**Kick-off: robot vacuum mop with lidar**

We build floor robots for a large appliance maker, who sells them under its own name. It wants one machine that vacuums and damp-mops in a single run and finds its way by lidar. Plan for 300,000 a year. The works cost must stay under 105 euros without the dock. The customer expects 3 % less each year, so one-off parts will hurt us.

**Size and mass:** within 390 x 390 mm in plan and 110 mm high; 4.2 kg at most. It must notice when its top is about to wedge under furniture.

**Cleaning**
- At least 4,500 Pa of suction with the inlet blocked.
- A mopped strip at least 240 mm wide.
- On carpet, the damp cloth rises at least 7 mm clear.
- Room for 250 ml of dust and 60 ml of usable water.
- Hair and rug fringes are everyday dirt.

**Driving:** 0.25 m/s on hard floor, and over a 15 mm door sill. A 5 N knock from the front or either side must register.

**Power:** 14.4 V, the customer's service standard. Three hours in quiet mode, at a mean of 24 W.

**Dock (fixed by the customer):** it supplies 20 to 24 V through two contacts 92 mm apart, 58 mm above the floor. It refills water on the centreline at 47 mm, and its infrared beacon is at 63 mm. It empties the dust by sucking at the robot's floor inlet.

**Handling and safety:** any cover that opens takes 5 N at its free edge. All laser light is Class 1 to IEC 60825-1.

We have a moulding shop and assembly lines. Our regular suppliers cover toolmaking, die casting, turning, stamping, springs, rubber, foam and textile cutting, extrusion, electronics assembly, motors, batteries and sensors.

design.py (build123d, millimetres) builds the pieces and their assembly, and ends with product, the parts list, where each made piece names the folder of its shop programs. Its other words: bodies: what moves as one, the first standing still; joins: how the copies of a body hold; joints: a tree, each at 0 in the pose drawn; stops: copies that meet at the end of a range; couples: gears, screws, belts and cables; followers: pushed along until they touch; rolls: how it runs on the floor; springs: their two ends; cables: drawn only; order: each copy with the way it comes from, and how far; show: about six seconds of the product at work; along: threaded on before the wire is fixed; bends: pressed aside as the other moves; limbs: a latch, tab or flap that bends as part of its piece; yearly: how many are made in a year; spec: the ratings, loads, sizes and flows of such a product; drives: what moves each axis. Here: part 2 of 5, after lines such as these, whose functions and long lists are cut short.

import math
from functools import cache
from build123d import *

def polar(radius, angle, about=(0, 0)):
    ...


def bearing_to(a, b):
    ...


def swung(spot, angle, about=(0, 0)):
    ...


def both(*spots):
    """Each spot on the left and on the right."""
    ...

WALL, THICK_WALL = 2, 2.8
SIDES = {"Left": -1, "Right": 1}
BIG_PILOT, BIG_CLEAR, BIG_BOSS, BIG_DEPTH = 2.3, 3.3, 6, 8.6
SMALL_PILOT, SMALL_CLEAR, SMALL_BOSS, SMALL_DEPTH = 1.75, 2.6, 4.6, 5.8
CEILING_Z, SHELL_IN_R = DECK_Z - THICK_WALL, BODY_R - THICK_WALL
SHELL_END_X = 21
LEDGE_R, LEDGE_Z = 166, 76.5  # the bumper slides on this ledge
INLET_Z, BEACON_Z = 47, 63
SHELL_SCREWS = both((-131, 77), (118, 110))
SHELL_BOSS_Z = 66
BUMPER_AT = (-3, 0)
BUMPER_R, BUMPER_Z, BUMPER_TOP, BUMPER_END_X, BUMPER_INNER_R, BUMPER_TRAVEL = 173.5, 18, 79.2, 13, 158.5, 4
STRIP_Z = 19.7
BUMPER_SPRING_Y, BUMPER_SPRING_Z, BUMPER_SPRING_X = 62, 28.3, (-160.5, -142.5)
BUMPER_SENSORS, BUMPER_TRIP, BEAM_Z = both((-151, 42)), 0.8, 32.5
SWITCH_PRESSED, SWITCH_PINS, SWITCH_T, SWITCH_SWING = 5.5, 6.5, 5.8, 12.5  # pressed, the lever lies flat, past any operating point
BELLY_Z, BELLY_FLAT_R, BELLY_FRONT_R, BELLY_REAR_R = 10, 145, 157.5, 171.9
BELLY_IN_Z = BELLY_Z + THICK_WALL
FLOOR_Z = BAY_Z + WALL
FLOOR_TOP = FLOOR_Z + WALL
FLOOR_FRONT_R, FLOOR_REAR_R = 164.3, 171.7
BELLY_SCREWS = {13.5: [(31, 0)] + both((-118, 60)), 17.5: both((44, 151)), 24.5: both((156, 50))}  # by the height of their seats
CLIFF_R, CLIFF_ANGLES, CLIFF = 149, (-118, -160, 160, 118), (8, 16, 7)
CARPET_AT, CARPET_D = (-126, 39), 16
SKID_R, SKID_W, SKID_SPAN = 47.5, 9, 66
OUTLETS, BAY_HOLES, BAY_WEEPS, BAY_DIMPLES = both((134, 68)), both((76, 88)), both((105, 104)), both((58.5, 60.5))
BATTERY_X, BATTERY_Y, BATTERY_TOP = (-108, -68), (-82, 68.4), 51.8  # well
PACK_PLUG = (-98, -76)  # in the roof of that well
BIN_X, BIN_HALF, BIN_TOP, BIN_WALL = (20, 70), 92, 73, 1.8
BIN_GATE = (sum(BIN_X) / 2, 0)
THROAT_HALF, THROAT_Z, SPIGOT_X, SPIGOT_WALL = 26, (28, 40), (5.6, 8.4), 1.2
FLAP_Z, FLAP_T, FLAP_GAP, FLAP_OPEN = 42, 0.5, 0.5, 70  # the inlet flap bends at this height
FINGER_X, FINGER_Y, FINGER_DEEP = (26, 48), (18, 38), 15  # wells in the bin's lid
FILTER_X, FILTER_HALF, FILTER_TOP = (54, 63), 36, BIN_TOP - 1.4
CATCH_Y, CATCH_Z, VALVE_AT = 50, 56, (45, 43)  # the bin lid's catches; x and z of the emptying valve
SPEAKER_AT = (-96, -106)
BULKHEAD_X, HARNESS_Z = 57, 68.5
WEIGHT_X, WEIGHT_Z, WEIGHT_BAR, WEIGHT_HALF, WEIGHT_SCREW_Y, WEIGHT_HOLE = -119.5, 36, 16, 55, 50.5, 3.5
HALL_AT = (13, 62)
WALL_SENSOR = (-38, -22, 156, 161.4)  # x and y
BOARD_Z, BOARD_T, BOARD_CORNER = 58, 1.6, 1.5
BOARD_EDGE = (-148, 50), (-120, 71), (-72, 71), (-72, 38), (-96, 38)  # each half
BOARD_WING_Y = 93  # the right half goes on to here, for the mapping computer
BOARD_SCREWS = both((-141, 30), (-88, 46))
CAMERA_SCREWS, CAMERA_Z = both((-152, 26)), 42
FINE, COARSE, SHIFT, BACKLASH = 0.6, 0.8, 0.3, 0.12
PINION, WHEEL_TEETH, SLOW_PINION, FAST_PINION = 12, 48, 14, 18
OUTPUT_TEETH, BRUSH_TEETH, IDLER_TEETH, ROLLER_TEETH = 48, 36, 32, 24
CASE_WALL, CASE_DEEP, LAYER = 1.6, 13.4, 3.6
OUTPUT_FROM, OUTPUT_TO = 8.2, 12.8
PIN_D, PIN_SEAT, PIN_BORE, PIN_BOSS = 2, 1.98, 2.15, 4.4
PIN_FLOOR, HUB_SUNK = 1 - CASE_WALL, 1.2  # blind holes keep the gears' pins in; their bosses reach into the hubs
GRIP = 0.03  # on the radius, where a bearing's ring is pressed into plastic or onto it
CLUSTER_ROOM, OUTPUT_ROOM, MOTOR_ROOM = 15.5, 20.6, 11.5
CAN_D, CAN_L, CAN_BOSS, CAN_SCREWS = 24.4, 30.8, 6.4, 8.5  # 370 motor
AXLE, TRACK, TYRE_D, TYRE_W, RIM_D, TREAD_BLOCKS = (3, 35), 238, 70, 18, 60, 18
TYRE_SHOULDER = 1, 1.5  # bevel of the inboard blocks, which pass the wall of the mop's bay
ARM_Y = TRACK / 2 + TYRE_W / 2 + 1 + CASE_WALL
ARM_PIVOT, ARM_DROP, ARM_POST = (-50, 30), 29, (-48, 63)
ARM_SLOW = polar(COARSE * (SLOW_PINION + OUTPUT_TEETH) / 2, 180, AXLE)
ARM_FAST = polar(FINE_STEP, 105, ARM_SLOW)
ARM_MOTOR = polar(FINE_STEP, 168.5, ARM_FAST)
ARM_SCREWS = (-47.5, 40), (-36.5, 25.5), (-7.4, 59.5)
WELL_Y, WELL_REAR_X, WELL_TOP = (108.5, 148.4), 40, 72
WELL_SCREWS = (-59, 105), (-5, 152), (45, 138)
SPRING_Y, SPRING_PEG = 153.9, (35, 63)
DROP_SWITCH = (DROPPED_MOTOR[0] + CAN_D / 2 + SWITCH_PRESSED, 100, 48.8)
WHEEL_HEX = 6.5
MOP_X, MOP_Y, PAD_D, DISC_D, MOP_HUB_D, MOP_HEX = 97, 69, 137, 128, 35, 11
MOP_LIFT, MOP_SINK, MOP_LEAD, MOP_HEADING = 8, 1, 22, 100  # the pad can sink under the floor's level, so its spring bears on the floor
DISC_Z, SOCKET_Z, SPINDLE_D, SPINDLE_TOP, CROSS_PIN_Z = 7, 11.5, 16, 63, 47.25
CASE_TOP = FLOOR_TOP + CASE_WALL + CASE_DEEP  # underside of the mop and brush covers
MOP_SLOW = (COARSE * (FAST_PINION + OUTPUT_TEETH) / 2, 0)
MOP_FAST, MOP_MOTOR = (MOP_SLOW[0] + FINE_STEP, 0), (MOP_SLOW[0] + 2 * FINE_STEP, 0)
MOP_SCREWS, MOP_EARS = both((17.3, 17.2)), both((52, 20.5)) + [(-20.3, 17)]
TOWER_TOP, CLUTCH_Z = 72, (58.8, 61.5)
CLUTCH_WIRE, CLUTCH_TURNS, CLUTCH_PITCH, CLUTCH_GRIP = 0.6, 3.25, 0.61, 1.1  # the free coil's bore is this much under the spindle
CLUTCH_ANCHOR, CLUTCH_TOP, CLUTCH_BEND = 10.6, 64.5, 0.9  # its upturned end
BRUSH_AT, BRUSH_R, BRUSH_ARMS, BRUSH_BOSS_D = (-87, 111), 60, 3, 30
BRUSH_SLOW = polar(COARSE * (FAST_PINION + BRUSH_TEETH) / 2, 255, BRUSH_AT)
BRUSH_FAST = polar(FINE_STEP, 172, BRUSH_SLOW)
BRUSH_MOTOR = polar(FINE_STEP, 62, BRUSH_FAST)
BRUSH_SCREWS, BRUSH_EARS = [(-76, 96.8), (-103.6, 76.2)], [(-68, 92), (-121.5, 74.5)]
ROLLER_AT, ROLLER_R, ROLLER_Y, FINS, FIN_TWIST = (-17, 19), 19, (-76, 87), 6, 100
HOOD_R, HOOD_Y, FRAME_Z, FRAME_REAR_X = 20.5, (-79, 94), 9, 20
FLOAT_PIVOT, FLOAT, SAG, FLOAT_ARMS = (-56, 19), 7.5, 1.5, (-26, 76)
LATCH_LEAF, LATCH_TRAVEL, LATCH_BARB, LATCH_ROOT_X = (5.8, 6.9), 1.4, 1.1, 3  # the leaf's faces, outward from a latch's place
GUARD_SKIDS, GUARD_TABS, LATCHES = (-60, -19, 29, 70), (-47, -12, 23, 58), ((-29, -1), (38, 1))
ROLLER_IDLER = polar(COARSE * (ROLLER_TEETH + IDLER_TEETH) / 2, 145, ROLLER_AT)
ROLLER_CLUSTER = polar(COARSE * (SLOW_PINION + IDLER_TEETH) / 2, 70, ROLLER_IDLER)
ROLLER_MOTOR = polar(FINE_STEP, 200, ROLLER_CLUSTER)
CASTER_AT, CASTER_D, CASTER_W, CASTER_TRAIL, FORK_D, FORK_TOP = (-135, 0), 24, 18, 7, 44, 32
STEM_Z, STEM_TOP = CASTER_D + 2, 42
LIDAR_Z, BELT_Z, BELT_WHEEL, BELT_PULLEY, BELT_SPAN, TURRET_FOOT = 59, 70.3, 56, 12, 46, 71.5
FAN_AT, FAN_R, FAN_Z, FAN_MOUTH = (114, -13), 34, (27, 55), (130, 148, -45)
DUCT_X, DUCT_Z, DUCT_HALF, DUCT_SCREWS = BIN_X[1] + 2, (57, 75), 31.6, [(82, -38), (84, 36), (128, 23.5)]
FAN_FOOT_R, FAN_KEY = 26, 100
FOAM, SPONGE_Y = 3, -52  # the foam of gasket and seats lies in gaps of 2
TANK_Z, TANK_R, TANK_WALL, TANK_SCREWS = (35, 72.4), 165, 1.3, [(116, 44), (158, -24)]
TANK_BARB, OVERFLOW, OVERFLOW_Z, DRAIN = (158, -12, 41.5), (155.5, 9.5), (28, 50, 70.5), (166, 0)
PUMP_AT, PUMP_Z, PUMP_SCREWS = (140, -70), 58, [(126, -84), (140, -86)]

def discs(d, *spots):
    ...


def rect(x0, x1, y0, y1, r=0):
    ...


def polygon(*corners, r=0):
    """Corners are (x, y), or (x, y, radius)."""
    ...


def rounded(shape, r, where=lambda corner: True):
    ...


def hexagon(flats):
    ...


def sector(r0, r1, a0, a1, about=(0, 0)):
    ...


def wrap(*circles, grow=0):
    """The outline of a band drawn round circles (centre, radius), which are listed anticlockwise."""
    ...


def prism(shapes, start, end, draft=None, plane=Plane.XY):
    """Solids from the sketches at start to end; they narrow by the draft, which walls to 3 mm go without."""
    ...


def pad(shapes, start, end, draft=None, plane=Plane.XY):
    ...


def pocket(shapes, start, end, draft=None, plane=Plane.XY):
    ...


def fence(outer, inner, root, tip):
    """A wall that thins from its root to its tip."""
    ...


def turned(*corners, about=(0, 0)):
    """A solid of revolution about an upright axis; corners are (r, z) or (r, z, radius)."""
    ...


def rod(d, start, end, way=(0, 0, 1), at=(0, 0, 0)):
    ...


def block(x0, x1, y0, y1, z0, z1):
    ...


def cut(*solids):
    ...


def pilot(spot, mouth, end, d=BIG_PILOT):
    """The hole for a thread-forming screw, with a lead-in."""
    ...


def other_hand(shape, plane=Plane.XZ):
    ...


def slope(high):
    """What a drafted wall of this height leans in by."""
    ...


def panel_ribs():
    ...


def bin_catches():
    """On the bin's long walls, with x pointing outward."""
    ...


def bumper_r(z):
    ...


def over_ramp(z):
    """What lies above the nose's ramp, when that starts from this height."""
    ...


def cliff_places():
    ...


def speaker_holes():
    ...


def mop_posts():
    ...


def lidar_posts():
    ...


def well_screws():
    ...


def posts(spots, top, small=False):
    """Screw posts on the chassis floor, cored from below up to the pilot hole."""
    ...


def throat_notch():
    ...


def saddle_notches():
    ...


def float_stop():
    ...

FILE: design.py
def make_chassis():
    under = CEILING_Z
    (bx0, bx1), (by0, by1) = BATTERY_X, BATTERY_Y
    with BuildPart() as chassis:
        pad(discs(2 * FLOOR_FRONT_R) + (discs(2 * FLOOR_REAR_R) & rect(SHELL_END_X + WALL + 0.4, 200, -200, 200)), FLOOR_Z, FLOOR_TOP)
        pad(sector(FLOOR_FRONT_R - WALL, FLOOR_FRONT_R, 90, 270), FLOOR_Z, STRIP_Z + 0.4)  # the bumper strip slides under this rim
        pad(panel_ribs(), FLOOR_TOP, FLOOR_TOP + 8)
        # walls behind the bumper, and bulkheads that keep the exhaust air in the rear
        pad([sector(FLOOR_FRONT_R - 2.4, FLOOR_FRONT_R, *span) for span in ((114, 126), (139, 146), (214, 246))], FLOOR_TOP, LEDGE_Z - 4)
        pad([rect(BULKHEAD_X - 1.4, BULKHEAD_X + 1.4, side * (BIN_HALF + 1.5), side * 160) for side in SIDES.values()], FLOOR_TOP, HARNESS_Z)
        pad([sector(FLOOR_FRONT_R - 2.4, FLOOR_FRONT_R, *span) for span in ((91, 95), (245, 269))], FLOOR_TOP, ARM_PIVOT[1] + 20)  # stiffen the floor beside the wheels
        # lugs that stop the bumper, ribs that keep the arms' pivot pins in, and ribs that carry the harness
        pad([discs(2 * (bumper_r(FLOOR_TOP) - WALL - 0.03), (BUMPER_AT[0] + BUMPER_TRAVEL, 0)) & rect(-175, -160, side * 15, side * 25) for side in SIDES.values()], FLOOR_Z, FLOOR_TOP)
        pad([rect(ARM_PIVOT[0] - 1.2, ARM_PIVOT[0] + 1.2, side * (y + way * 2.85), side * (y + way * 7)) for side in SIDES.values() for y, way in zip(WELL_Y, (-1, 1))], FLOOR_TOP, ARM_PIVOT[1] + 3)
        pad([rect(28.6, 31.4, side * (BIN_HALF + 1.5), side * (WELL_Y[0] - 2.7)) for side in SIDES.values()], FLOOR_TOP, HARNESS_Z)
        # bin well, with ribs that hold the bin against its seals, and notches for its catches and its valve
        add(fence(rect(BIN_X[0] - 3, BIN_X[1] + 3, -BIN_HALF - 3, BIN_HALF + 3, 9), rect(BIN_X[0] - 1, BIN_X[1] + 1, -BIN_HALF - 1, BIN_HALF + 1, 7), FLOOR_TOP, under))
        pocket(rect(BIN_X[1] - 2, BIN_X[1] + 5, -DUCT_HALF - 0.6, DUCT_HALF + 0.6), under, DUCT_Z[0] - 0.2)
        pad([rect(x - way * 2, x + way * 0.4, y - 1, y + 1) for x, way in zip(BIN_X, (1, -1)) for y in (-75, 75)] + [rect(29, 31, side * (BIN_HALF - 0.3), side * (BIN_HALF + 2)) for side in SIDES.values()], FLOOR_TOP, HARNESS_Z)
        pocket([place * rect(0, 4, -7.5, 7.5) for place in bin_catches()], under, CATCH_Z - 6.5)
        pocket(rect(VALVE_AT[0] - 8, VALVE_AT[0] + 8, BIN_HALF - 1, BIN_HALF + 4), under, VALVE_AT[1] - 10)
        pocket(discs(8, BIN_GATE), FLOOR_TOP, FLOOR_TOP - 0.7)  # room for the stub of the bin's gate
        cut(throat_notch())
        # battery well and caster well, open below
        pad([rect(bx0 - WALL, bx1 + WALL, by0 - WALL, by1 + WALL, 4)], FLOOR_TOP, BATTERY_TOP + WALL)
        pad(rect(bx0 - WALL, bx1 + WALL, by0 - WALL, by1 + WALL, 4), FLOOR_Z, BELLY_IN_Z + 0.7)
        add(prism(discs(FORK_D + 7, CASTER_AT), FLOOR_Z, BELLY_IN_Z + 0.7)[0] & over_ramp(BELLY_IN_Z + 0.7))
        pad(discs(FORK_D + 7, CASTER_AT), FLOOR_TOP, FORK_TOP + WALL)
        pad(discs(9, CASTER_AT), FORK_TOP + WALL, STEM_TOP)
        pocket(rect(bx0 - 0.2, bx1 + 0.2, by0 - 0.2, by1 + 0.2, 2.2), BELLY_Z + WALL, BATTERY_TOP)
        pocket(discs(FORK_D + 3.2, CASTER_AT), BELLY_Z + WALL, FORK_TOP)
        add(turned((0, FORK_TOP - 0.1), (2.5, FORK_TOP - 0.1), (2.08, FORK_TOP + 0.4), (2.08, STEM_TOP), (0, STEM_TOP), about=CASTER_AT), mode=Mode.SUBTRACT)
        pad([rect(x, x + way * 8, -by1 - 1.7, -by1 + 0.1) for x, way in ((bx0 - 1, 1), (bx1 + 1, -1))], BATTERY_TOP, FLOOR_Z)
        pocket(Pos(*PACK_PLUG) * rect(-7.1, 7.1, -4.1, 4.1), BATTERY_TOP, BATTERY_TOP + WALL)
        # walls between the wheels and the roller, saddles and stop of the roller housing
        pad([rect(-46, 30, side * (WELL_Y[0] - 1.8), side * WELL_Y[0]) for side in SIDES.values()], FLOOR_Z, BELLY_IN_Z + 0.3)
        pad([rect(FLOAT_PIVOT[0] - 5, FLOAT_PIVOT[0] + 5, y + way * 0.3, y + way * 3.3) for y, way in zip(FLOAT_ARMS, (-1, 1))], FLOOR_Z, FLOAT_PIVOT[1] - 3.5)
        cut(*saddle_notches())
        pad(rect(float_stop()[0] - 1.5, float_stop()[0], 74, 84), FLOOR_Z, float_stop()[1])
        # holders under the floor for the cliff and carpet sensors
        deep, long, high = CLIFF
        add([place * fence(rect(-deep / 2 - 1.3, deep / 2 + 1.3, -long / 2 - 1.3, long / 2 + 1.3, 1.5), rect(-deep / 2 - 0.05, deep / 2 + 0.05, -long / 2 - 0.05, long / 2 + 0.05), FLOOR_Z, FLOOR_Z - 5) for place in cliff_places()])
        add(fence(discs(CARPET_D + 3.2, CARPET_AT), discs(CARPET_D + 0.1, CARPET_AT), FLOOR_Z, FLOOR_Z - 7))
        # holders on the floor: wall sensor, speaker, fan, sponge, Hall switch, bumper springs and sensors; the basin under the tank's overflow
        holder = rect(*(v + way * 1.4 for v, way in zip(WALL_SENSOR, (-1, 1, -1, 1))), 1.5)
        add(fence(holder, rect(*(v + way * 0.05 for v, way in zip(WALL_SENSOR, (-1, 1, -1, 1)))), FLOOR_TOP, FLOOR_TOP + 9))
        pad(holder, FLOOR_Z, FLOOR_TOP)
        add(fence(discs(31.4, SPEAKER_AT), discs(28.15, SPEAKER_AT), FLOOR_TOP, FLOOR_TOP + 4))
        add(fence(discs(33, FAN_AT), discs(29.7, FAN_AT), FLOOR_TOP, FLOOR_TOP + 1.4))
        pad([sector(FAN_FOOT_R + 0.3, FAN_FOOT_R + 2.1, *span, FAN_AT) for span in ((-115, FAN_KEY - 5), (FAN_KEY + 5, 210))], FLOOR_TOP, FAN_Z[0] + 4.5)  # its gaps take the key and the cable
        pad(wrap((OVERFLOW, 5.4), (DRAIN, 4.4)) - wrap((OVERFLOW, 4.2), (DRAIN, 3.2)), FLOOR_TOP, FLOOR_TOP + 3)
        pad([rect(x - 0.9, x + 0.9, SPONGE_Y - 4.6, SPONGE_Y + 1) for x in (FAN_MOUTH[0] - 1.8, FAN_MOUTH[1] + 1.8)], FLOOR_TOP, FAN_Z[1] - 10)
        add(fence(rect(HALL_AT[0] - 3, HALL_AT[0] + 4.5, HALL_AT[1] - 5.8, HALL_AT[1] + 5.8, 1.5), rect(HALL_AT[0] - 1.55, HALL_AT[0] + 1.55, HALL_AT[1] - 4.05, HALL_AT[1] + 4.05), FLOOR_TOP, FLOOR_TOP + 8))
        x, seat = BUMPER_SPRING_X[1], BUMPER_SPRING_Z + 3.7
        for y in (-BUMPER_SPRING_Y, BUMPER_SPRING_Y):  # a ramp over each seat squeezes the spring as the top is lowered
            add(prism(rect(x, x + 5.4, y - 5.2, y + 5.2), FLOOR_TOP, seat + 9)[0].cut(along_y(polygon((x - 1, seat), (x, seat), (x + 3.6, seat + 10), (x - 1, seat + 10)), y - 6, y + 6)))
            pocket(rect(x + 1.7, x + 3.7, y - 3.5, y + 3.5), FLOOR_Z, seat + 1.5)
        add([switch_pin((x, y + way * 6.4), FLOOR_TOP) for x, y in BUMPER_SENSORS for way in (-1, 1)])
        # towers for the shell's screws
        pad(discs(10.8, *SHELL_SCREWS), FLOOR_TOP, SHELL_BOSS_Z)
        pocket(discs(7.4, *SHELL_SCREWS), FLOOR_Z, SHELL_BOSS_Z - WALL)
        pocket(discs(BIG_CLEAR, *SHELL_SCREWS), SHELL_BOSS_Z - WALL, SHELL_BOSS_Z)
        # posts for the modules
        posts(mop_posts() + BRUSH_EARS, CASE_TOP)
        posts(DUCT_SCREWS, DUCT_Z[0])
        posts(TANK_SCREWS, TANK_Z[0])
        posts(PUMP_SCREWS, PUMP_Z)
        posts(CAMERA_SCREWS, CAMERA_Z)
        posts(both((WEIGHT_X, WEIGHT_SCREW_Y)), WEIGHT_Z)
        pad([rect(x, BIN_X[0] - 2, y - 2.8, y + 2.8) for x, y in lidar_posts()[2:]], FLOOR_TOP, LIDAR_Z - 1)
        posts(lidar_posts()[2:], LIDAR_Z, small=True)
        posts(BOARD_SCREWS[:2], BOARD_Z, small=True)
        for spots, top in ((lidar_posts()[:2], LIDAR_Z), (BOARD_SCREWS[2:], BOARD_Z)):
            pad(discs(SMALL_BOSS + 0.6, *spots), BATTERY_TOP + WALL, top)
            cut(*(pilot(spot, top, max(top - SMALL_DEPTH, BATTERY_TOP + 0.9), SMALL_PILOT) for spot in spots))
        # bosses for the bottom cover's screws
        for seat, spots in BELLY_SCREWS.items():
            foot, top = seat + WALL, max(FLOOR_TOP, seat + WALL + 8.5)
            if foot < FLOOR_Z:
                pad(discs(BIG_BOSS + 0.2, *spots), FLOOR_Z, foot)
            else:
                pad(discs(13.6, *spots), FLOOR_TOP, foot + WALL)
                pocket(discs(10.4, *spots), FLOOR_Z, foot)
            if top > FLOOR_TOP:
                pad(discs(BIG_BOSS + 0.2, *spots), max(FLOOR_TOP, foot + WALL), top)
            cut(*(pilot(spot, foot, top) for spot in spots))
        # openings in the floor
        pocket([rect(-56.5, WELL_REAR_X - 1, side * WELL_Y[0], side * WELL_Y[1], 2) for side in SIDES.values()], FLOOR_Z, FLOOR_TOP)
        pocket(polygon((-42, 103.2), (8.5, 103.2), (8.5, THROAT_HALF + 7), (BIN_X[0] - 3, THROAT_HALF + 7), (BIN_X[0] - 3, -THROAT_HALF - 7), (8.5, -THROAT_HALF - 7),
                       (8.5, -102), (-42, -102), (-42, -96), (-64.5, -96), (-64.5, -35), (-42, -35)), FLOOR_Z, FLOOR_TOP)
        pocket([discs(30.9, *both((MOP_X, MOP_Y))), discs(BRUSH_BOSS_D + 0.5, BRUSH_AT), discs(BIG_CLEAR, *well_screws()), discs(4, *OUTLETS),
                discs(8, CARPET_AT), *(place * rect(-2.2, 2.2, -3.8, 3.8, 0.8) for place in cliff_places()), speaker_holes(), discs(5, DRAIN)], FLOOR_Z, FLOOR_TOP)  # the sensors' 6 x 3.4 plugs pass
    return chassis.part


def switch_pin(spot, z):
    return turned((0, z), (0.96, z), (0.96, z + 4.6), (0.7, z + 5), (0, z + 5), about=spot)


def bin_outline(inset=0):
    return rect(BIN_X[0] + inset, BIN_X[1] - inset, -BIN_HALF + inset, BIN_HALF - inset, 6 - inset)


def bin_outlet():
    return prism(rect(BIN_X[1] - 2.4, BIN_X[1] + 1, -DUCT_HALF + 3.4, DUCT_HALF - 3.4), BIN_TOP, DUCT_Z[0] + 3)[0]


def make_bin():
    floor = FLOOR_TOP + BIN_WALL
    with BuildPart() as box:
        pad(bin_outline(), BIN_TOP, FLOOR_TOP)
        chamfer(box.faces().sort_by(Axis.Z)[0].edges(), 1)  # leads it in past the seals
        pad([place * rect(-1, 1.25, -4, 4) for place in bin_catches()], BIN_TOP, CATCH_Z)
        pocket(bin_outline(BIN_WALL), BIN_TOP, floor)
        for side in SIDES.values():  # walls and ribs that hold the filter
            wall = [(FILTER_X[0] - 2.2, -4.5), (FILTER_X[0] - 0.1, -4.5), (FILTER_X[0] - 0.1, 0.1), (FILTER_X[1] + 0.1, 0.1), (FILTER_X[1] + 0.1, -4.5), (FILTER_X[1] + 2.2, -4.5),
                    (FILTER_X[1] + 2.2, 0.1), (BIN_X[1] - 0.8, 0.1), (BIN_X[1] - 0.8, 2.1), (FILTER_X[0] - 2.2, 2.1)]
            pad(polygon(*((x, side * (FILTER_HALF + y)) for x, y in wall)), floor, FILTER_TOP)
        cut(bin_outlet())
        pocket(rect(-THROAT_HALF, THROAT_HALF, *THROAT_Z, 3), BIN_X[0] - 1, BIN_X[0] + 2.7, 0, Plane.YZ)
        pocket([discs(3.2, VALVE_AT), discs(6, *(polar(6.4, a, VALVE_AT) for a in range(45, 360, 90)))], -BIN_HALF - 1, -BIN_HALF + 2.7, 0, Plane.XZ)
    return box.part


def catch_windows():
    return prism([place * rect(0.02, 4, -4.3, 4.3) for place in bin_catches()], BIN_TOP + BIN_WALL, CATCH_Z - 0.2)


def stirrup_room(x):
    return prism(rect(x, 6, -6.5, 6.5), BIN_TOP, CATCH_Z - 5.6)[0]


def finger_wells(wall=0):
    return prism([rect(FINGER_X[0] - wall, FINGER_X[1] + wall, side * (FINGER_Y[0] - wall), side * (FINGER_Y[1] + wall), 6 + wall) for side in SIDES.values()],
                 BIN_TOP + (0 if wall else BIN_WALL), BIN_TOP - FINGER_DEEP - wall, 1)


def make_bin_lid():
    """Its lip seals in the bin. Thumb and finger lift the whole bin by the two wells; four long stirrups hold under its lugs, and let go when their flared ends are lifted."""
    top, knee, low = BIN_TOP + BIN_WALL, CATCH_Z - 2.6, CATCH_Z - 5.6
    stirrup = along_y(polygon((0.1, BIN_TOP), (0.3, knee), (2.1, low), (3.3, low), (3.3, low + 0.8), (1.7, knee + 0.6), (1.5, BIN_TOP)), -7, 7) & stirrup_room(-1)
    with BuildPart() as lid:
        pad([bin_outline(), *(place * rect(-1, 1.5, -6.5, 6.5) for place in bin_catches())], BIN_TOP, top)
        lip = bin_outline(BIN_WALL) - bin_outline(BIN_WALL + 1.3) - rect(FILTER_X[0] - 3, 80, -FILTER_HALF - 3, FILTER_HALF + 3)
        pad(lip, BIN_TOP, BIN_TOP - 3)
        add([place * stirrup for place in bin_catches()] + finger_wells(1.5))
        cut(*catch_windows(), *finger_wells())
        pad(rect(sum(FILTER_X) / 2 - 0.9, sum(FILTER_X) / 2 + 0.9, -CATCH_Y - 10, CATCH_Y + 10, 0.8), top, BIN_TOP + 4.5)  # stiffens it over the filter's seal
    return lid.part


def flap_plane():
    """On the inside of the bin's front wall, at the line where the flap bends."""
    return Plane((BIN_X[0] + BIN_WALL + slope(BIN_TOP - FLAP_Z), 0, FLAP_Z), x_dir=(0, 1, 0), z_dir=(1, 0, slope(1)))


def make_bin_flap():
    """Glued along its top, it hangs in the inlet clear of sill and sides, and swings both ways: inward for the robot's fan, outward when the dock empties the bin."""
    half = THROAT_HALF - FLAP_GAP
    with BuildPart() as flap:
        pad(rect(-half, half, THROAT_Z[0] + FLAP_GAP - FLAP_Z, 4, 3 - FLAP_GAP), 0, FLAP_T, 0, flap_plane())
    return flap.part


def make_filter_seal():
    """Roofs the clean side of the bin; the filter's frame and its walls press 0.6 into it."""
    with BuildPart() as seal:
        pad(rect(FILTER_X[0] - 2.2, BIN_X[1] - BIN_WALL - 0.1, -FILTER_HALF - 2.2, FILTER_HALF + 2.2, 0.5), BIN_TOP - 2, BIN_TOP)
    return seal.part


# Along the suction duct: x, and how far a face stands out from the throat there
SPIGOT, BEAD = ((SPIGOT_X[0] - 1, SPIGOT_WALL), (7.9, SPIGOT_WALL - 0.05), (SPIGOT_X[1], 0.8)), ((7, 0.8), (7.2, 1.7), (7.6, 1.7), (8.2, 0.8))
CUFF, CUFF_SKIN = ((5.7, 0.95), (8.45, 0.95)), ((5.7, 2.4), (8.45, 2.4))
BELLOWS = (8.8, 1.4), (10.2, 5), (10.8, 5), (12.2, 0), (13.6, 0), (15, 5), (15.6, 5), (17, 0), (BIN_X[0] - 1, 0), (BIN_X[0] + 0.75, 1)  # two folds, neck and lip
BELLOWS_WALL = 0.65


def round_throat(*stations):
    return Solid.make_loft([(Plane.YZ.offset(x) * rect(-THROAT_HALF - g, THROAT_HALF + g, THROAT_Z[0] - g, THROAT_Z[1] + g, 3 + g)).face().outer_wire() for x, g, *_ in stations], ruled=True)


def spigot_bead():
    """On top and at the sides, where the float pulls."""
    return round_throat(*BEAD) & block(0, 20, -40, 40, THROAT_Z[0] + 3, 50)


def make_suction_duct():
    """A soft bellows with 22 mm of wall between cuff and flange, of which the housing's float takes 15. The cuff is stretched over the bead of the housing's spigot;
    the bin presses on the flared lip, and the suction draws both tight."""
    ways = [(Vector(b) - Vector(a)).normalized() for a, b in zip(BELLOWS, BELLOWS[1:])]
    mitres = [Vector(-(a + b).Y, (a + b).X) / (1 + a.dot(b)) for a, b in zip(ways, ways[1:])]
    skin = [Vector(spot) + way * BELLOWS_WALL for spot, way in zip(BELLOWS[1:], (*mitres, Vector(0, 1.2)))]
    with BuildPart() as duct:
        add(round_throat(*CUFF_SKIN, *skin))
        pad(rect(-THROAT_HALF - 4, THROAT_HALF + 4, FLOOR_TOP, THROAT_Z[1] + 3), BIN_X[0] - 2.9, BIN_X[0] - 1, 0, Plane.YZ)
        cut(round_throat(*CUFF, *BELLOWS), spigot_bead())
    return duct.part


def duct_plan(inset=0):
    x, y = FAN_AT
    return polygon((DUCT_X - 2 * inset, -DUCT_HALF + inset), (x + 18.6 - inset, -DUCT_HALF + inset + 0.4 * inset, 16 - inset), (x + 18.6 - inset, y + 19 - inset, 12 - inset),
                   (80, DUCT_HALF - 1.3 * inset, 6), (DUCT_X - 2 * inset, DUCT_HALF - 1.2 * inset))


def duct_bore():
    x0, x1, (z0, z1) = BIN_X[1] - 3, FAN_AT[0] + 20, DUCT_Z
    wedge = polygon((x0, z0 + 1.6), (x1, z0 + 1.6 + slope(x1 - x0)), (x1, z1 - 1.6 - slope(x1 - x0)), (x0, z1 - 1.6))
    return prism(duct_plan(1.8), z0, z1, 0)[0] & prism(wedge, -50, 50, 0, Plane.XZ)[0]


def make_fan_duct():
    z0, z1 = DUCT_Z
    with BuildPart() as duct:
        pad(duct_plan(), z0, z1)
        pad([wrap((spot, 3.8), ((spot[0] - 6 * (spot[0] > 100), spot[1] * 0.6 - 17 * (spot[0] > 100)), 5)) for spot in DUCT_SCREWS], z0, z0 + WALL)
        cut(duct_bore())
        pocket([discs(26.6, FAN_AT), discs(BIG_CLEAR, *DUCT_SCREWS)], z0, z0 + 2.5)
    return duct.part


def make_duct_gasket():
    with BuildPart() as gasket:
        pad(rect(-DUCT_HALF, DUCT_HALF, *DUCT_Z, 1) - rect(-DUCT_HALF + 3.4, DUCT_HALF - 3.4, DUCT_Z[0] + 3, DUCT_Z[1] - 3, 1), 0, FOAM)
    return gasket.part


def make_fan_seat():
    with BuildPart() as seat:
        pad(discs(46) - discs(33), 0, FOAM)
    return seat.part


def make_exhaust_sponge():
    """Stands clear of the fan's mouth and breaks its jet."""
    with BuildPart() as sponge:
        pad(rect(-10.2, 10.2, 0, FAN_Z[1] - FLOOR_TOP, 1), 0, 5, 0)
    return sponge.part


def tank_outline(inset=0):
    front = polygon((121.5 + inset, 98 - inset), (121.5 + inset, 30 + inset), (137 + inset / 2, 27 + inset), (151 + inset, 2 + inset / 2), (151 + inset, TANK_BARB[1] + inset), (180, TANK_BARB[1] + inset), (180, 98 - inset))
    return rounded(front & discs(2 * (TANK_R - inset)), 3.4 - inset)


def tank_body(inset, floor):
    z0, z1 = TANK_Z
    return Solid.make_loft([Pos(0, 0, z) * tank_outline(inset + lean).face().outer_wire() for z, lean in ((floor, slope(z1 - z0)), (z1, 0))], ruled=True)


def make_tank():
    """A standpipe vents it, and lets what the dock overfills run out at the rear notch, so that no pressure builds."""
    z0, (spout, waist, weir) = TANK_Z[0], OVERFLOW_Z
    with BuildPart() as tank:
        add(tank_body(0, z0))
        pad([wrap((spot, 3.8), ((spot[0] + 8 * (spot[1] > 0), spot[1] + 14 * (spot[1] < 0)), 4)) for spot in TANK_SCREWS], z0, z0 + WALL)
        cut(tank_body(TANK_WALL, z0 + TANK_WALL))
        pocket(discs(BIG_CLEAR, *TANK_SCREWS), z0, z0 + WALL)
        x, y, z = TANK_BARB
        add(Location((x, y, z), (90, 0, 0)) * turned((0, -0.8), (1.5, -0.8), (1.4, 5), (0, 5)))
        add(turned((0, spout), (3.3, spout), (3.4, z0), (3.4, z0 + TANK_WALL), (3.05, weir), (0, weir), about=OVERFLOW))
        cut(turned((0, spout), (2.05, spout), (1.8, waist), (2.05, weir), (0, weir), about=OVERFLOW))
        cut(*prism(discs(1.4, (x, z)), -y + 5, -y - 2.2, 0.6, Plane.XZ), rod(7, TANK_R - 2.5, TANK_R + 1, (1, 0, 0), (0, 0, INLET_Z)))
    return tank.part


def make_tank_lid():
    with BuildPart() as lid:
        pad(tank_outline(), TANK_Z[1], TANK_Z[1] + TANK_WALL)
        pad(tank_outline(TANK_WALL - 0.02) - tank_outline(TANK_WALL + 1.1), TANK_Z[1], TANK_Z[1] - 1.5)  # a shear joint, as it is after welding
    return lid.part


def make_counterweight():
    """Keeps the centre of mass ahead of the axle when the mops are raised."""
    with BuildPart() as bar:
        pad(rect(-WEIGHT_BAR / 2, WEIGHT_BAR / 2, -WEIGHT_HALF, WEIGHT_HALF), 0, WEIGHT_BAR, 0)
        pocket(discs(WEIGHT_HOLE, *both((0, WEIGHT_SCREW_Y))), 0, WEIGHT_BAR, 0)
    return bar.part


def board_outline():
    front, (x0, y), (x1, _), *rear = BOARD_EDGE
    return [front, (x0, y), (x0, BOARD_WING_Y), (x1, BOARD_WING_Y), *rear, *((x, -y) for x, y in reversed(BOARD_EDGE))]


def make_main_board():
    with BuildPart() as board:
        pad(polygon(*board_outline(), r=BOARD_CORNER), 0, BOARD_T)
        pocket(discs(SMALL_CLEAR + 0.1, *BOARD_SCREWS), 0, BOARD_T)
    return board.part


# ---------------------------------------------------------------- gears

@cache
def teeth(module, count, shift=0):
    """An involute spur gear's outline, with a tooth on +x."""
    pitch, pressure = module * count / 2, math.radians(20)
    base, tip, root = pitch * math.cos(pressure), pitch + module * (1 + shift), pitch - module * (1.25 - shift)
    involute = lambda a: math.tan(a) - a
    half = (math.pi * module / 2 + 2 * shift * module * math.tan(pressure) - BACKLASH / 2) / (2 * pitch) + involute(pressure)
    angle = lambda r: math.degrees(half - involute(math.acos(min(1, base / r))))
    foot, edges = max(base, root), []
    for k in range(count):
        a = 360 * k / count
        for way in (-1, 1):
            edges.append(Edge.make_three_point_arc(*(polar(r, a + way * angle(r)) for r in (foot, (foot + tip) / 2, tip))))
            if root < foot - 0.05:
                edges.append(Edge.make_line(polar(root, a + way * angle(foot)), polar(foot, a + way * angle(foot))))
        low = root if root < foot - 0.05 else foot
        edges += [Edge.make_line(polar(tip, a - angle(tip)), polar(tip, a + angle(tip))), Edge.make_line(polar(low, a + angle(foot)), polar(low, a + 360 / count - angle(foot)))]
    return Face(Wire(edges))


def pinion(shaft):
    with BuildPart() as gear:
        pad(teeth(FINE, PINION, SHIFT), 0.5, 4, 0)
        cut(turned((0, 0.5), (shaft / 2 + 0.3, 0.5), (shaft / 2 - 0.03, 0.8), (shaft / 2 - 0.03, 4), (0, 4)))
    return gear.part


def make_motor_pinion():
    return pinion(2)


def make_roller_pinion():
    return pinion(2.3)


def cluster(small, top):
    with BuildPart() as gear:
        pad(teeth(FINE, WHEEL_TEETH, -SHIFT), 0.6, LAYER)
        pocket(discs(23) - discs(18 if top > 9 else 11), 0.6, 1.6)
        pad(small, LAYER, top, 0)
        pocket(discs(PIN_BOSS + 0.6), 0.6, 0.6 + HUB_SUNK)
        if top > 9:
            pocket(discs(8) - discs(PIN_BOSS + 0.4), 0.6, 5.5, 0)
            pocket(discs(PIN_BOSS + 0.6), top, top - HUB_SUNK)
        cut(rod(PIN_BORE, 0, top))
    return gear.part


def make_first_cluster_gear():
    return cluster(teeth(FINE, PINION, SHIFT), 7.8)


def make_slow_cluster_gear():
    return cluster(teeth(COARSE, SLOW_PINION, SHIFT), CASE_DEEP - LAYER - 0.4)


def make_fast_cluster_gear():
    return cluster(teeth(COARSE, FAST_PINION), CASE_DEEP - LAYER - 0.4)


def gear_posts(wall, first, second, near):
    """Bosses that set the clusters' height, on the motor's wall (near) or opposite; wall: (z of its inner face, the way into the case)."""
    z, way = wall
    for spot, high in ((first, HUB_SUNK + 0.45 if near else CASE_DEEP - 7.95), (second, HUB_SUNK + (LAYER + 0.45 if near else 0.25))):
        pad(discs(PIN_BOSS, spot), z, z + way * high)


def pin_holes(spots, outside, inside, d):
    cut(*(turned((0, outside), (d / 2, outside), (d / 2, inside), (0, inside), about=spot) for spot in spots))


def motor_screws(motor, gear, span=CAN_SCREWS):
    return [polar(span, bearing_to(motor, gear) + a, motor) for a in (-90, 90)]


def tub(circles, floor, rim):
    """An open gear case; floor is its outer face."""
    pad(wrap(*circles, grow=CASE_WALL + 0.2), floor, rim)
    pocket(wrap(*circles, grow=0.15), rim, floor + math.copysign(CASE_WALL, rim - floor))


def case_bosses(spots, floor, rim):
    pad(discs(SMALL_BOSS + 0.2, *spots), floor, rim)
    cut(*(pilot(spot, rim, floor, SMALL_PILOT) for spot in spots))


# ---------------------------------------------------------------- drive wheels; x and y of these pieces are the robot's x and z

ARM_CIRCLES = (AXLE, OUTPUT_ROOM), (ARM_FAST, CLUSTER_ROOM), (ARM_MOTOR, MOTOR_ROOM), (ARM_PIVOT, 3.2)
WHEEL_IN, WHEEL_OUT = TRACK / 2 - TYRE_W / 2 - ARM_Y, TRACK / 2 + TYRE_W / 2 - ARM_Y


@cache
def make_left_arm_case():
    tube_end = WELL_Y[0] + 0.4 - ARM_Y
    with BuildPart() as case:
        tub(ARM_CIRCLES, -CASE_WALL, CASE_DEEP)
        case_bosses(ARM_SCREWS, -CASE_WALL, CASE_DEEP)
        gear_posts((0, 1), ARM_FAST, ARM_SLOW, True)
        pad(discs(19.6, AXLE), -CASE_WALL, -6.2)
        pad(discs(8.4, ARM_PIVOT), -CASE_WALL, tube_end)
        pad(discs(8.4, ARM_PIVOT), 0, CASE_DEEP)
        cut(turned((0, tube_end), (2.4, tube_end), (2.08, tube_end + 0.4), (2.08, tube_end + 3), (2.45, CASE_DEEP), (0, CASE_DEEP), about=ARM_PIVOT))
        cut(turned((0, 0), (8.3, 0), (8 - GRIP, -0.3), (8 - GRIP, -5), (6.8, -5), (6.8, -6.2), (0, -6.2), about=AXLE))  # seat of the 688 bearing
        pocket([discs(CAN_BOSS + 0.1, ARM_MOTOR), discs(2.8, *motor_screws(ARM_MOTOR, ARM_FAST))], -CASE_WALL, 0)
        pin_holes([ARM_FAST, ARM_SLOW], PIN_FLOOR, CASE_DEEP, PIN_SEAT)
    return case.part


def make_right_arm_case():
    return other_hand(make_left_arm_case())


@cache
def make_left_arm_cover():
    face = CASE_DEEP + CASE_WALL
    with BuildPart() as cover:
        pad(wrap(*ARM_CIRCLES, grow=CASE_WALL + 0.2), CASE_DEEP, face)
        chamfer(cover.faces().sort_by(Axis.Z)[-1].edges(), 0.6)
        gear_posts((CASE_DEEP, -1), ARM_FAST, ARM_SLOW, False)
        pad(discs(4.8, AXLE), CASE_DEEP, CASE_DEEP - 3)  # journal of the wheel gear
        pad(discs(8, ARM_PIVOT), face, WELL_Y[1] - 0.4 - ARM_Y)
        pad(discs(5, ARM_POST), face, SPRING_Y + 3 - ARM_Y)  # the spring hooks on here
        pocket(discs(2, ARM_POST), CASE_DEEP, SPRING_Y - ARM_Y)
        pocket(discs(SMALL_CLEAR, *ARM_SCREWS), CASE_DEEP, face)
        pad(discs(PIN_BOSS, ARM_FAST, ARM_SLOW), face, face + CASE_WALL)
        pin_holes([ARM_FAST, ARM_SLOW], face + 0.6, 5, PIN_D + 0.02)
        pin_holes([ARM_PIVOT], 20, CASE_DEEP, 4.16)
    return cover.part


def make_right_arm_cover():
    return other_hand(make_left_arm_cover())


def make_wheel_gear():
    with BuildPart() as gear:
        pad(teeth(COARSE, OUTPUT_TEETH, -SHIFT), OUTPUT_FROM, OUTPUT_TO, 0)
        pocket(discs(31) - discs(11), OUTPUT_TO, OUTPUT_TO - 2.2)
        pad(discs(9), OUTPUT_TO, CASE_DEEP - 0.2)
        pad(discs(10.2), OUTPUT_FROM, 0)
        add(turned((0, 0), (4 + GRIP, 0), (4 + GRIP, -4.6), (3.7, -4.9), (0, -4.9)))
        pad(hexagon(WHEEL_HEX), -4.9, -15)
        cut(turned((0, CASE_DEEP), (2.5, CASE_DEEP), (2.5, CASE_DEEP - 3.2), (2.3, -3), (1.6, -6), (0, -6)), pilot((0, 0), -15, -6))
    return gear.part


def make_wheel_hub():
    r = RIM_D / 2
    with BuildPart() as hub:
        add(turned((0, WHEEL_IN), (r - 5, WHEEL_IN), (r - 0.3, WHEEL_IN + 1, 0.8), (r, WHEEL_OUT), (r - 1.8, WHEEL_OUT), (r - 2.1, WHEEL_IN + 2.8), (r - 5, WHEEL_IN + 2), (0, WHEEL_IN + 2)))
        pad(discs(10.4), WHEEL_IN + 2, -5)
        pad([rect(4.8, r - 1.5, -0.7, 0.7).rotate(Axis.Z, a) for a in range(0, 360, 60)], WHEEL_IN + 1.8, WHEEL_IN + 10)
        pocket(hexagon(WHEEL_HEX + 0.1), -5, -15)
        pocket(discs(6.6), WHEEL_IN, -17)
        pocket(discs(BIG_CLEAR), -17, -15)
    return hub.part


def make_tyre():
    """Moulded over the hub: two rows of staggered blocks."""
    r, mid, step = TYRE_D / 2, (WHEEL_IN + WHEEL_OUT) / 2, 360 / TREAD_BLOCKS
    edge, (deep, wide) = WHEEL_IN + 0.2, TYRE_SHOULDER
    with BuildPart() as tyre:
        add(turned((RIM_D / 2 - 0.29, WHEEL_IN + 1.7), (r - 2.2, edge), (r - 2.2, WHEEL_OUT), (RIM_D / 2, WHEEL_OUT)))
        for z, phase in ((edge, 0), (WHEEL_OUT, step / 2)):
            pad([sector(r - 3, r, k * step + phase - step * 0.29 - 90, k * step + phase + step * 0.29 - 90) for k in range(TREAD_BLOCKS)], mid, z, 0)
        cut(turned((r - 2 * deep, edge - wide), (r + deep, edge - wide), (r + deep, edge + 2 * wide)))
    return tyre.part


def well_room():
    return prism(rect(-75, WELL_REAR_X, *WELL_Y, 3), FLOOR_TOP, WELL_TOP)[0]


def dropped_post():
    return swung(ARM_POST, -ARM_DROP, ARM_PIVOT)


def switch_shelf():
    return rect(DROP_SWITCH[0] - 1.9, DROP_SWITCH[0] + 5.1, DROP_SWITCH[1] - 5.2, WELL_Y[0] - 0.5)

@cache
def make_right_wheel_housing():
    """Built in place. The arm rests on the rib under its roof, and drops until the spring's post meets the outer wall."""
    (y0, y1), (px, pz), top = WELL_Y, ARM_PIVOT, WELL_TOP + WALL
    with BuildPart() as housing:
        pad(rect(px - 6, WELL_REAR_X + WALL, y0 - WALL, y1 + WALL, 5), FLOOR_TOP, top)
        pad([rect(px - 6, px + 6, y0 - 2.6, y0), rect(px - 6, px + 6, y1, y1 + 2.6)], FLOOR_TOP, pz + 5.5)
        pad(discs(BIG_BOSS + 0.4, *WELL_SCREWS), FLOOR_TOP, FLOOR_TOP + 9.5)
        pad(rect(SPRING_PEG[0] - 2.2, SPRING_PEG[0] + 2.2, y1 + 1, SPRING_Y + 2.3, 1), FLOOR_TOP, SPRING_PEG[1] - 3.4)
        pad(discs(3.4, (SPRING_PEG[0], SPRING_Y)), SPRING_PEG[1] - 3.4, SPRING_PEG[1] + 4)
        pocket(polygon((-70, 100), (-16.6, 100), (-16.6, y1 - 1), (dropped_post()[0] + 2.65, y1 - 1), (dropped_post()[0] + 2.65, 160), (-70, 160)), top, pz + 5.5)
        cut(well_room())
        rib = prism(rect(AXLE[0] - 1, AXLE[0] + 1, ARM_Y + 2, y1), WELL_TOP, AXLE[1] + OUTPUT_ROOM)[0]
        add(rib.cut(along_y(wrap(*ARM_CIRCLES, grow=CASE_WALL + 0.2), y0, y1 + 1)))
        pad(switch_shelf(), DROP_SWITCH[2], DROP_SWITCH[2] - WALL)
        add([switch_pin((DROP_SWITCH[0], DROP_SWITCH[1] + way * SWITCH_PINS / 2), DROP_SWITCH[2]) for way in (-1, 1)])
        cut(rod(3.97, y0 - 4, y0 + 1, (0, 1, 0), (px, 0, pz)), rod(3.97, y1 - 1, y1 + 4, (0, 1, 0), (px, 0, pz)))
        cut(*(pilot(spot, FLOOR_TOP, FLOOR_TOP + 9.5) for spot in WELL_SCREWS))
        pocket(discs(2, (SPRING_PEG[0], SPRING_Y - 1.5)), FLOOR_TOP, FLOOR_TOP + 20)
    return housing.part


def make_left_wheel_housing():
    return other_hand(make_right_wheel_housing())


# ---------------------------------------------------------------- mop drives, upright about the mop's axis

MOP_CIRCLES = ((0, 0), OUTPUT_ROOM), (MOP_FAST, CLUSTER_ROOM + 0.1), (MOP_MOTOR, MOTOR_ROOM), (MOP_FAST, CLUSTER_ROOM + 0.1)
CASE_FLOOR = FLOOR_TOP + CASE_WALL
MOP_TURN, SINK_TURN = 360 * MOP_LIFT / MOP_LEAD, 360 * MOP_SINK / MOP_LEAD


def make_mop_case():
    with BuildPart() as case:
        tub(MOP_CIRCLES, FLOOR_TOP, CASE_TOP)
        case_bosses(MOP_SCREWS, FLOOR_TOP, CASE_TOP)
        gear_posts((CASE_FLOOR, 1), MOP_FAST, MOP_SLOW, False)
        pad(discs(30.5), FLOOR_TOP, FLOOR_Z - 1.2)
        cut(turned((0, CASE_FLOOR), (13.8, CASE_FLOOR), (13.5 - GRIP, CASE_FLOOR - 0.3), (13.5 - GRIP, FLOOR_Z), (12.3, FLOOR_Z), (12.3, FLOOR_Z - 1.2), (0, FLOOR_Z - 1.2)))  # seat of a 6704 bearing
        pin_holes([MOP_FAST, MOP_SLOW], FLOOR_TOP, CASE_TOP, PIN_SEAT)
    return case.part


def motor_cover(circles, first, second, motor, screws, ears):
    top = CASE_TOP + CASE_WALL
    pad(wrap(*circles, grow=CASE_WALL + 0.2), CASE_TOP, top)
    pad([wrap((ear, 3.8), (polar(7, bearing_to(ear, min((c for c, _ in circles), key=lambda c: math.dist(c, ear))), ear), 6)) for ear in ears] + [discs(5.6, *screws)], CASE_TOP, top)
    gear_posts((CASE_TOP, -1), first, second, True)
    pocket([discs(CAN_BOSS + 0.1, motor), discs(2.8, *motor_screws(motor, first)), discs(SMALL_CLEAR, *screws), discs(BIG_CLEAR, *ears)], CASE_TOP, top)
    pad(discs(PIN_BOSS, first, second), top, top + 0.9)
    pin_holes([first, second], top - 0.1, CASE_FLOOR, PIN_D + 0.02)


def make_mop_cover():
    """Its tower holds the upper bearing, the one-way clutch, the spring and the lift sensor."""
    roof, seat, (low, high) = TOWER_TOP + CASE_WALL, CASE_TOP + 4, CLUTCH_Z
    with BuildPart() as cover:
        motor_cover(MOP_CIRCLES, MOP_FAST, MOP_SLOW, MOP_MOTOR, MOP_SCREWS, MOP_EARS)
        add(turned((0, CASE_TOP), (15.2, CASE_TOP), (15.1, seat + 1), (14, seat + 2), (13.8, low + 1), (12.8, low + 2), (12.7, high + 1), (11, high + 2), (10.8, roof), (0, roof)))
        pad(discs(3.4, (CLUTCH_ANCHOR, 0)), high, CLUTCH_TOP + 1.4)
        cut(turned((0, CASE_TOP), (13.8, CASE_TOP), (13.5 - GRIP, CASE_TOP + 0.3), (13.5 - GRIP, seat), (12.4, seat), (12.2, low), (11.25, low), (11.2, high), (9.2, high), (9.1, TOWER_TOP), (0, TOWER_TOP)))
        pocket(discs(1, (CLUTCH_ANCHOR, 0)), high, CLUTCH_TOP + 0.2)
        pad(discs(8.2) - discs(5.6), TOWER_TOP, TOWER_TOP - 2)
        pocket(rect(-8.6, -5.6, -2, 2), TOWER_TOP, roof)
    return cover.part


def make_left_mop_gear():
    """The last gear with the lift cam: forward it drives the cross pin at the ramps' foot, backward the pin climbs them."""
    level, top, lug = CROSS_PIN_Z - 1.39, CROSS_PIN_Z + MOP_LIFT + 2.2, 9
    foot = level - MOP_SINK
    with BuildPart() as gear:
        pad(teeth(COARSE, OUTPUT_TEETH), CASE_TOP - OUTPUT_TO, CASE_TOP - OUTPUT_FROM, 0)
        pocket(discs(31) - discs(22), CASE_TOP - OUTPUT_FROM, CASE_TOP - OUTPUT_FROM - 2.2, 3)
        add(turned((0, FLOOR_Z), (9.7, FLOOR_Z), (10 + GRIP, FLOOR_Z + 0.3), (10 + GRIP, FLOOR_Z + 4), (10.9, FLOOR_Z + 4), (10.9, CASE_TOP - OUTPUT_FROM), (10.75, CASE_TOP),
                   (10 + GRIP, CASE_TOP), (10 + GRIP, CASE_TOP + 3.6), (9.9, foot - 0.5), (0, foot - 0.5)))
        turns = [-SINK_TURN - lug + k * (SINK_TURN + MOP_TURN + 2.5 * lug) / 8 for k in range(9)]
        ramp = Solid.make_loft([(Plane.XZ * rect(7, 11, foot - 1.5, level + MOP_LEAD * a / 360)).face().outer_wire().rotate(Axis.Z, a) for a in turns])
        stop = prism(polygon(*(polar(r, a) for r, a in ((7, MOP_TURN + lug), (11.5, MOP_TURN + lug - 1.8), (11.5, 180 - SINK_TURN - lug + 1.8), (7, 180 - SINK_TURN - lug)))), foot - 0.5, top)[0]
        sleeve = turned((0, foot - 0.5), (9.9, foot - 0.5), (9.7, top), (0, top))
        add([(shape & sleeve).rotate(Axis.Z, a) for shape in (ramp, stop) for a in (0, 180)])
        bore = SPINDLE_D / 2 + 0.08 + GRIP
        cut(turned((0, FLOOR_Z), (bore + 0.4, FLOOR_Z), (bore, FLOOR_Z + 0.4), (bore, FLOOR_Z + 3), (bore + 0.4, top), (0, top)))
    return gear.part


def make_right_mop_gear():
    return other_hand(make_left_mop_gear())


def spindle_socket():
    return prism(hexagon(MOP_HEX + 0.15), SOCKET_Z, 26)[0].fuse(turned((0, 26), (5.3, 26), (5.04, 26.3), (5.04, 29), (4.6, 29), (4.4, CROSS_PIN_Z + 2), (0, CROSS_PIN_Z + 2)))


def spindle_bore():
    return prism(discs(11.6), SPINDLE_TOP, CROSS_PIN_Z + 4)[0]


def make_mop_spindle():
    """Of PBT, which does not swell over the wet pad."""
    r = SPINDLE_D / 2
    with BuildPart() as spindle:
        add(turned((0, SOCKET_Z), (14, SOCKET_Z), (15.2, SOCKET_Z + 0.3), (15.2, SOCKET_Z + 1.7), (r, SOCKET_Z + 2.1), (r, SPINDLE_TOP - 0.6), (r - 0.6, SPINDLE_TOP), (0, SPINDLE_TOP)))
        pocket(discs(26.8) - discs(25), SOCKET_Z, SOCKET_Z + 0.3)
        cut(spindle_socket(), spindle_bore(), rod(2.46, -9, 9, (1, 0, 0), (0, 0, CROSS_PIN_Z)))
    return spindle.part


def make_thrust_button():
    z = CROSS_PIN_Z + 4
    with BuildPart() as button:
        add(turned((0, z), (1, z), (5.3, z + 0.7), (5.3, z + 1.8), (4.1, z + 1.8), (3.9, z + 3.4), (2.6, z + 3.4), (2.5, z + 1.8), (0, z + 1.8)))
    return button.part


def clutch_leg():
    """The coil's radius, the angle at which its leg leaves it, and that leg's height."""
    r = (SPINDLE_D + CLUTCH_WIRE) / 2
    return r, -math.degrees(math.acos(r / CLUTCH_ANCHOR)), CLUTCH_Z[1] - CLUTCH_WIRE / 2 - 0.1


@cache
def make_left_mop_clutch():
    """A greased wrap spring on the spindle, with one end in the tower. Mopping unwinds it, and it slips; turning back winds it tight, and it holds the spindle while the pin climbs the ramps."""
    r, angle, z = clutch_leg()
    top, corner, touch = Vector(CLUTCH_ANCHOR, 0, CLUTCH_TOP), Vector(CLUTCH_ANCHOR, 0, z), Vector(*polar(r, angle), z)
    way, up = (touch - corner).normalized(), Vector(0, 0, 1)
    with BuildLine() as path:
        Line(top, corner + up * CLUTCH_BEND)
        TangentArc(corner + up * CLUTCH_BEND, corner + way * CLUTCH_BEND, tangent=-up)
        Line(corner + way * CLUTCH_BEND, touch)
        for k in range(round(4 * CLUTCH_TURNS)):
            ThreePointArc(*((*polar(r, angle - 90 * t), z - CLUTCH_PITCH * t / 4) for t in (k, k + 0.5, k + 1)))
    with BuildPart() as clutch:
        sweep(Plane(top, z_dir=-up) * discs(CLUTCH_WIRE), path.wire())
    return clutch.part


def make_right_mop_clutch():
    return other_hand(make_left_mop_clutch())


def make_clutch_washer():
    """Keeps the coil up while the spindle slides down through it."""
    with BuildPart() as washer:
        pad(discs(24.3) - discs(SPINDLE_D + 0.3), CLUTCH_Z[0] - 1, CLUTCH_Z[0])
    return washer.part


def water_holes():
    """The nozzle drips between the disc's two rings; the water is flung outward and runs through these onto the pad."""
    return discs(6, *(polar(SKID_R - 3.9, a) for a in range(30, 390, 60)))


def make_mop_disc():
    r, hub, top = DISC_D / 2, MOP_HUB_D / 2, DISC_Z + 5
    with BuildPart() as disc:
        add(turned((0, 2.5), (hub - 0.1, 2.5, 0.8), (hub, DISC_Z), (r, DISC_Z), (r - 0.1, top), (r - 1.8, top), (r - 1.9, DISC_Z + 1.8), (hub - 1.8, DISC_Z + 1.8), (hub - 1.9, 4.3), (0, 4.3)))
        add([fence(discs(2 * ring + 1.4), discs(2 * ring - 1.4), DISC_Z + 1.8, top) for ring in (SKID_R, 34)])
        pad([rect(hub - 1, r - 1, -0.65, 0.65).rotate(Axis.Z, a) for a in range(0, 360, 60)], DISC_Z + 1, top - 0.6)
        pad([rect(5, hub - 1, -0.65, 0.65).rotate(Axis.Z, a) for a in range(30, 390, 60)], 4, SOCKET_Z)
        pad(hexagon(MOP_HEX), 4.3, 23.55)
        pocket(water_holes(), DISC_Z, DISC_Z + 1.8)
        cut(pilot((0, 0), 23.55, 13), prism(discs(4), 2.5, 13)[0])
    return disc.part


def make_hook_tape():
    with BuildPart() as tape:
        pad(discs(DISC_D - 4) - discs(MOP_HUB_D + 4) - water_holes(), DISC_Z - 0.5, DISC_Z)
    return tape.part


def make_mop_pad():
    """Loop cloth: it is centred by the hub and clings to the hook tape."""
    with BuildPart() as backing:
        pad(discs(PAD_D - 3) - discs(MOP_HUB_D + 0.5), DISC_Z - 2.5, DISC_Z - 0.5)
    return backing.part


# ---------------------------------------------------------------- side brush

BRUSH_CIRCLES = (BRUSH_AT, CLUSTER_ROOM + 0.3), (BRUSH_MOTOR, MOTOR_ROOM), (BRUSH_FAST, CLUSTER_ROOM), (BRUSH_SLOW, CLUSTER_ROOM)
BRUSH_BEARING_Z = 12.5


def make_brush_case():
    z = BRUSH_BEARING_Z
    with BuildPart() as case:
        tub(BRUSH_CIRCLES, FLOOR_TOP, CASE_TOP)
        case_bosses(BRUSH_SCREWS, FLOOR_TOP, CASE_TOP)
        gear_posts((CASE_FLOOR, 1), BRUSH_FAST, BRUSH_SLOW, False)
        r = BRUSH_BOSS_D / 2
        add(turned((0, FLOOR_TOP), (r, FLOOR_TOP), (r - 0.2, z - 1.4), (0, z - 1.4), about=BRUSH_AT))
        cut(turned((9.7, z + 0.4), (r - 1.8, z + 0.4), (r - 1.6, CASE_FLOOR), (0, CASE_FLOOR), (0, z - 1.4), (6.8, z - 1.4), (6.8, z), (8 - GRIP, z), (8 - GRIP, z + 4.7), (8.3, z + 5), (9.6, z + 5), about=BRUSH_AT))  # seat of a 688 bearing
        pin_holes([BRUSH_FAST, BRUSH_SLOW], FLOOR_TOP, CASE_TOP, PIN_SEAT)
    return case.part


def make_brush_cover():
    with BuildPart() as cover:
        motor_cover(BRUSH_CIRCLES, BRUSH_FAST, BRUSH_SLOW, BRUSH_MOTOR, BRUSH_SCREWS, BRUSH_EARS)
        pad(discs(4.4, BRUSH_AT), CASE_TOP, CASE_TOP - OUTPUT_FROM + 0.4)
        pad(discs(2.8, BRUSH_AT), CASE_TOP - OUTPUT_FROM + 0.4, CASE_TOP - OUTPUT_FROM - 2.6)  # journal of the brush gear
    return cover.part


def make_brush_gear():
    z, top = BRUSH_BEARING_Z, CASE_TOP - OUTPUT_FROM
    with BuildPart() as gear:
        pad(teeth(COARSE, BRUSH_TEETH), CASE_TOP - OUTPUT_TO, top, 0)
        pocket(discs(22) - discs(10), top, top - 2.2)
        pad(discs(10), CASE_TOP - OUTPUT_TO, z + 5)
        add(turned((0, z + 5), (4 + GRIP, z + 5), (4 + GRIP, z + 0.3), (3.7, z), (0, z)))
        pad(hexagon(WHEEL_HEX), z, 7)
        cut(turned((0, top), (1.5, top), (1.5, top - 3), (1.35, 16), (0, 16)), pilot((0, 0), 7, 16))
    return gear.part


def brush_arm_line(r):
    """Height of an arm's middle at this radius."""
    return 8.2 - (r - 8) * 0.165


@cache
def make_side_brush_hub():
    """The hard hub takes the hexagon and the screw; flutes key the rubber ring to it."""
    with BuildPart() as hub:
        add(turned((0, 3), (6.5, 3), (9.6, 5.48), (9.5, 10.4), (7.8, 10.4), (7.7, 7), (5.3, 6.2), (5.2, 10.4), (0, 10.4)))
        pocket(discs(2.4, *(polar(10.2, a) for a in range(30, 390, 60))), 10.4, 7.4)
        pocket(hexagon(WHEEL_HEX + 0.05), 10.4, 7)
        pocket(discs(6.2), 3, 5.5)
        pocket(discs(BIG_CLEAR), 5.5, 7)
    return hub.part


def make_side_brush():
    """A ring with three soft arms, moulded over the hub."""
    with BuildPart() as brush:
        add(turned((9.6, 5.48), (11.5, 7, 3), (11.5, 10.4), (9.5, 10.4)))
        add([rod(2.4, 7.4, 10.4, at=(*polar(10.2, a), 0)) for a in range(30, 390, 60)])
        arm = polygon((10, brush_arm_line(10) - 1.3), (38, brush_arm_line(38) - 1.3), (38, brush_arm_line(38) + 1.3), (10, brush_arm_line(10) + 1.3))
        plan = polygon((10, -3), (17, -1.8), (31, -1.6), (32, -2.6), (38, -2.6), (38, 2.6), (32, 2.6), (31, 1.6), (17, 1.8), (10, 3))
        stalk = (prism(arm, -4, 4, 0, Plane.XZ)[0] & prism(plan, 0, 12, 0)[0]).cut(make_bristle_tuft())
        add([stalk.rotate(Axis.Z, 360 * k / BRUSH_ARMS) for k in range(BRUSH_ARMS)])
    return brush.part


def make_bristle_tuft():
    with BuildPart() as tuft:
        side = polygon((33, brush_arm_line(33) - 0.6), (38, brush_arm_line(38) - 0.6), (52, 0.1), (BRUSH_R, 0.1), (BRUSH_R, 0.9), (52, 1.2), (38, brush_arm_line(38) + 0.6), (33, brush_arm_line(33) + 0.6))
        add(prism(side, -6, 6, 0, Plane.XZ)[0] & prism(polygon((33, -1.5), (38, -1.5), (BRUSH_R, -4.5), (BRUSH_R, 4.5), (38, 1.5), (33, 1.5)), 0, 8, 0)[0])
    return tuft.part


# ---------------------------------------------------------------- roller

ROLLER_CIRCLES = (ROLLER_AT, 11.1), (ROLLER_CLUSTER, CLUSTER_ROOM), (ROLLER_MOTOR, MOTOR_ROOM), (ROLLER_IDLER, 13.9)
BLOCK_D, BLOCK_Y = 15, (89.4, 98)  # idle bearing block


def hood_profile(r, bottom):
    x, z = ROLLER_AT
    lean = slope(z - bottom)
    return discs(2 * r, ROLLER_AT) - rect(x - 30, x + 30, -20, z) + polygon((x - r, z), (x - r - lean, bottom), (x + r + lean, bottom), (x + r, z))


def along_y(profile, y0, y1):
    return prism(profile, -y0, -y1, 0, Plane.XZ)[0]


def throat():
    return prism(rect(-THROAT_HALF, THROAT_HALF, *THROAT_Z, 3), SPIGOT_X[1], ROLLER_AT[0], None, Plane.YZ)[0]


def float_arms():
    x, z = FLOAT_PIVOT
    front = ROLLER_AT[0] - HOOD_R - 1
    return [solid for y, way in zip(FLOAT_ARMS, (-1, 1)) for solid in (block(x, front, y, y - way * 8, z - 1.7, z + 1.7), along_y(discs(5, FLOAT_PIVOT), y - way * 8, y + way * 3.6))]


def latch_slots():
    return [rect(15, FRAME_REAR_X + 1, y + way * (LATCH_LEAF[0] - LATCH_TRAVEL - 0.2), y + way * (LATCH_LEAF[1] + 0.1)) for y, way in LATCHES]
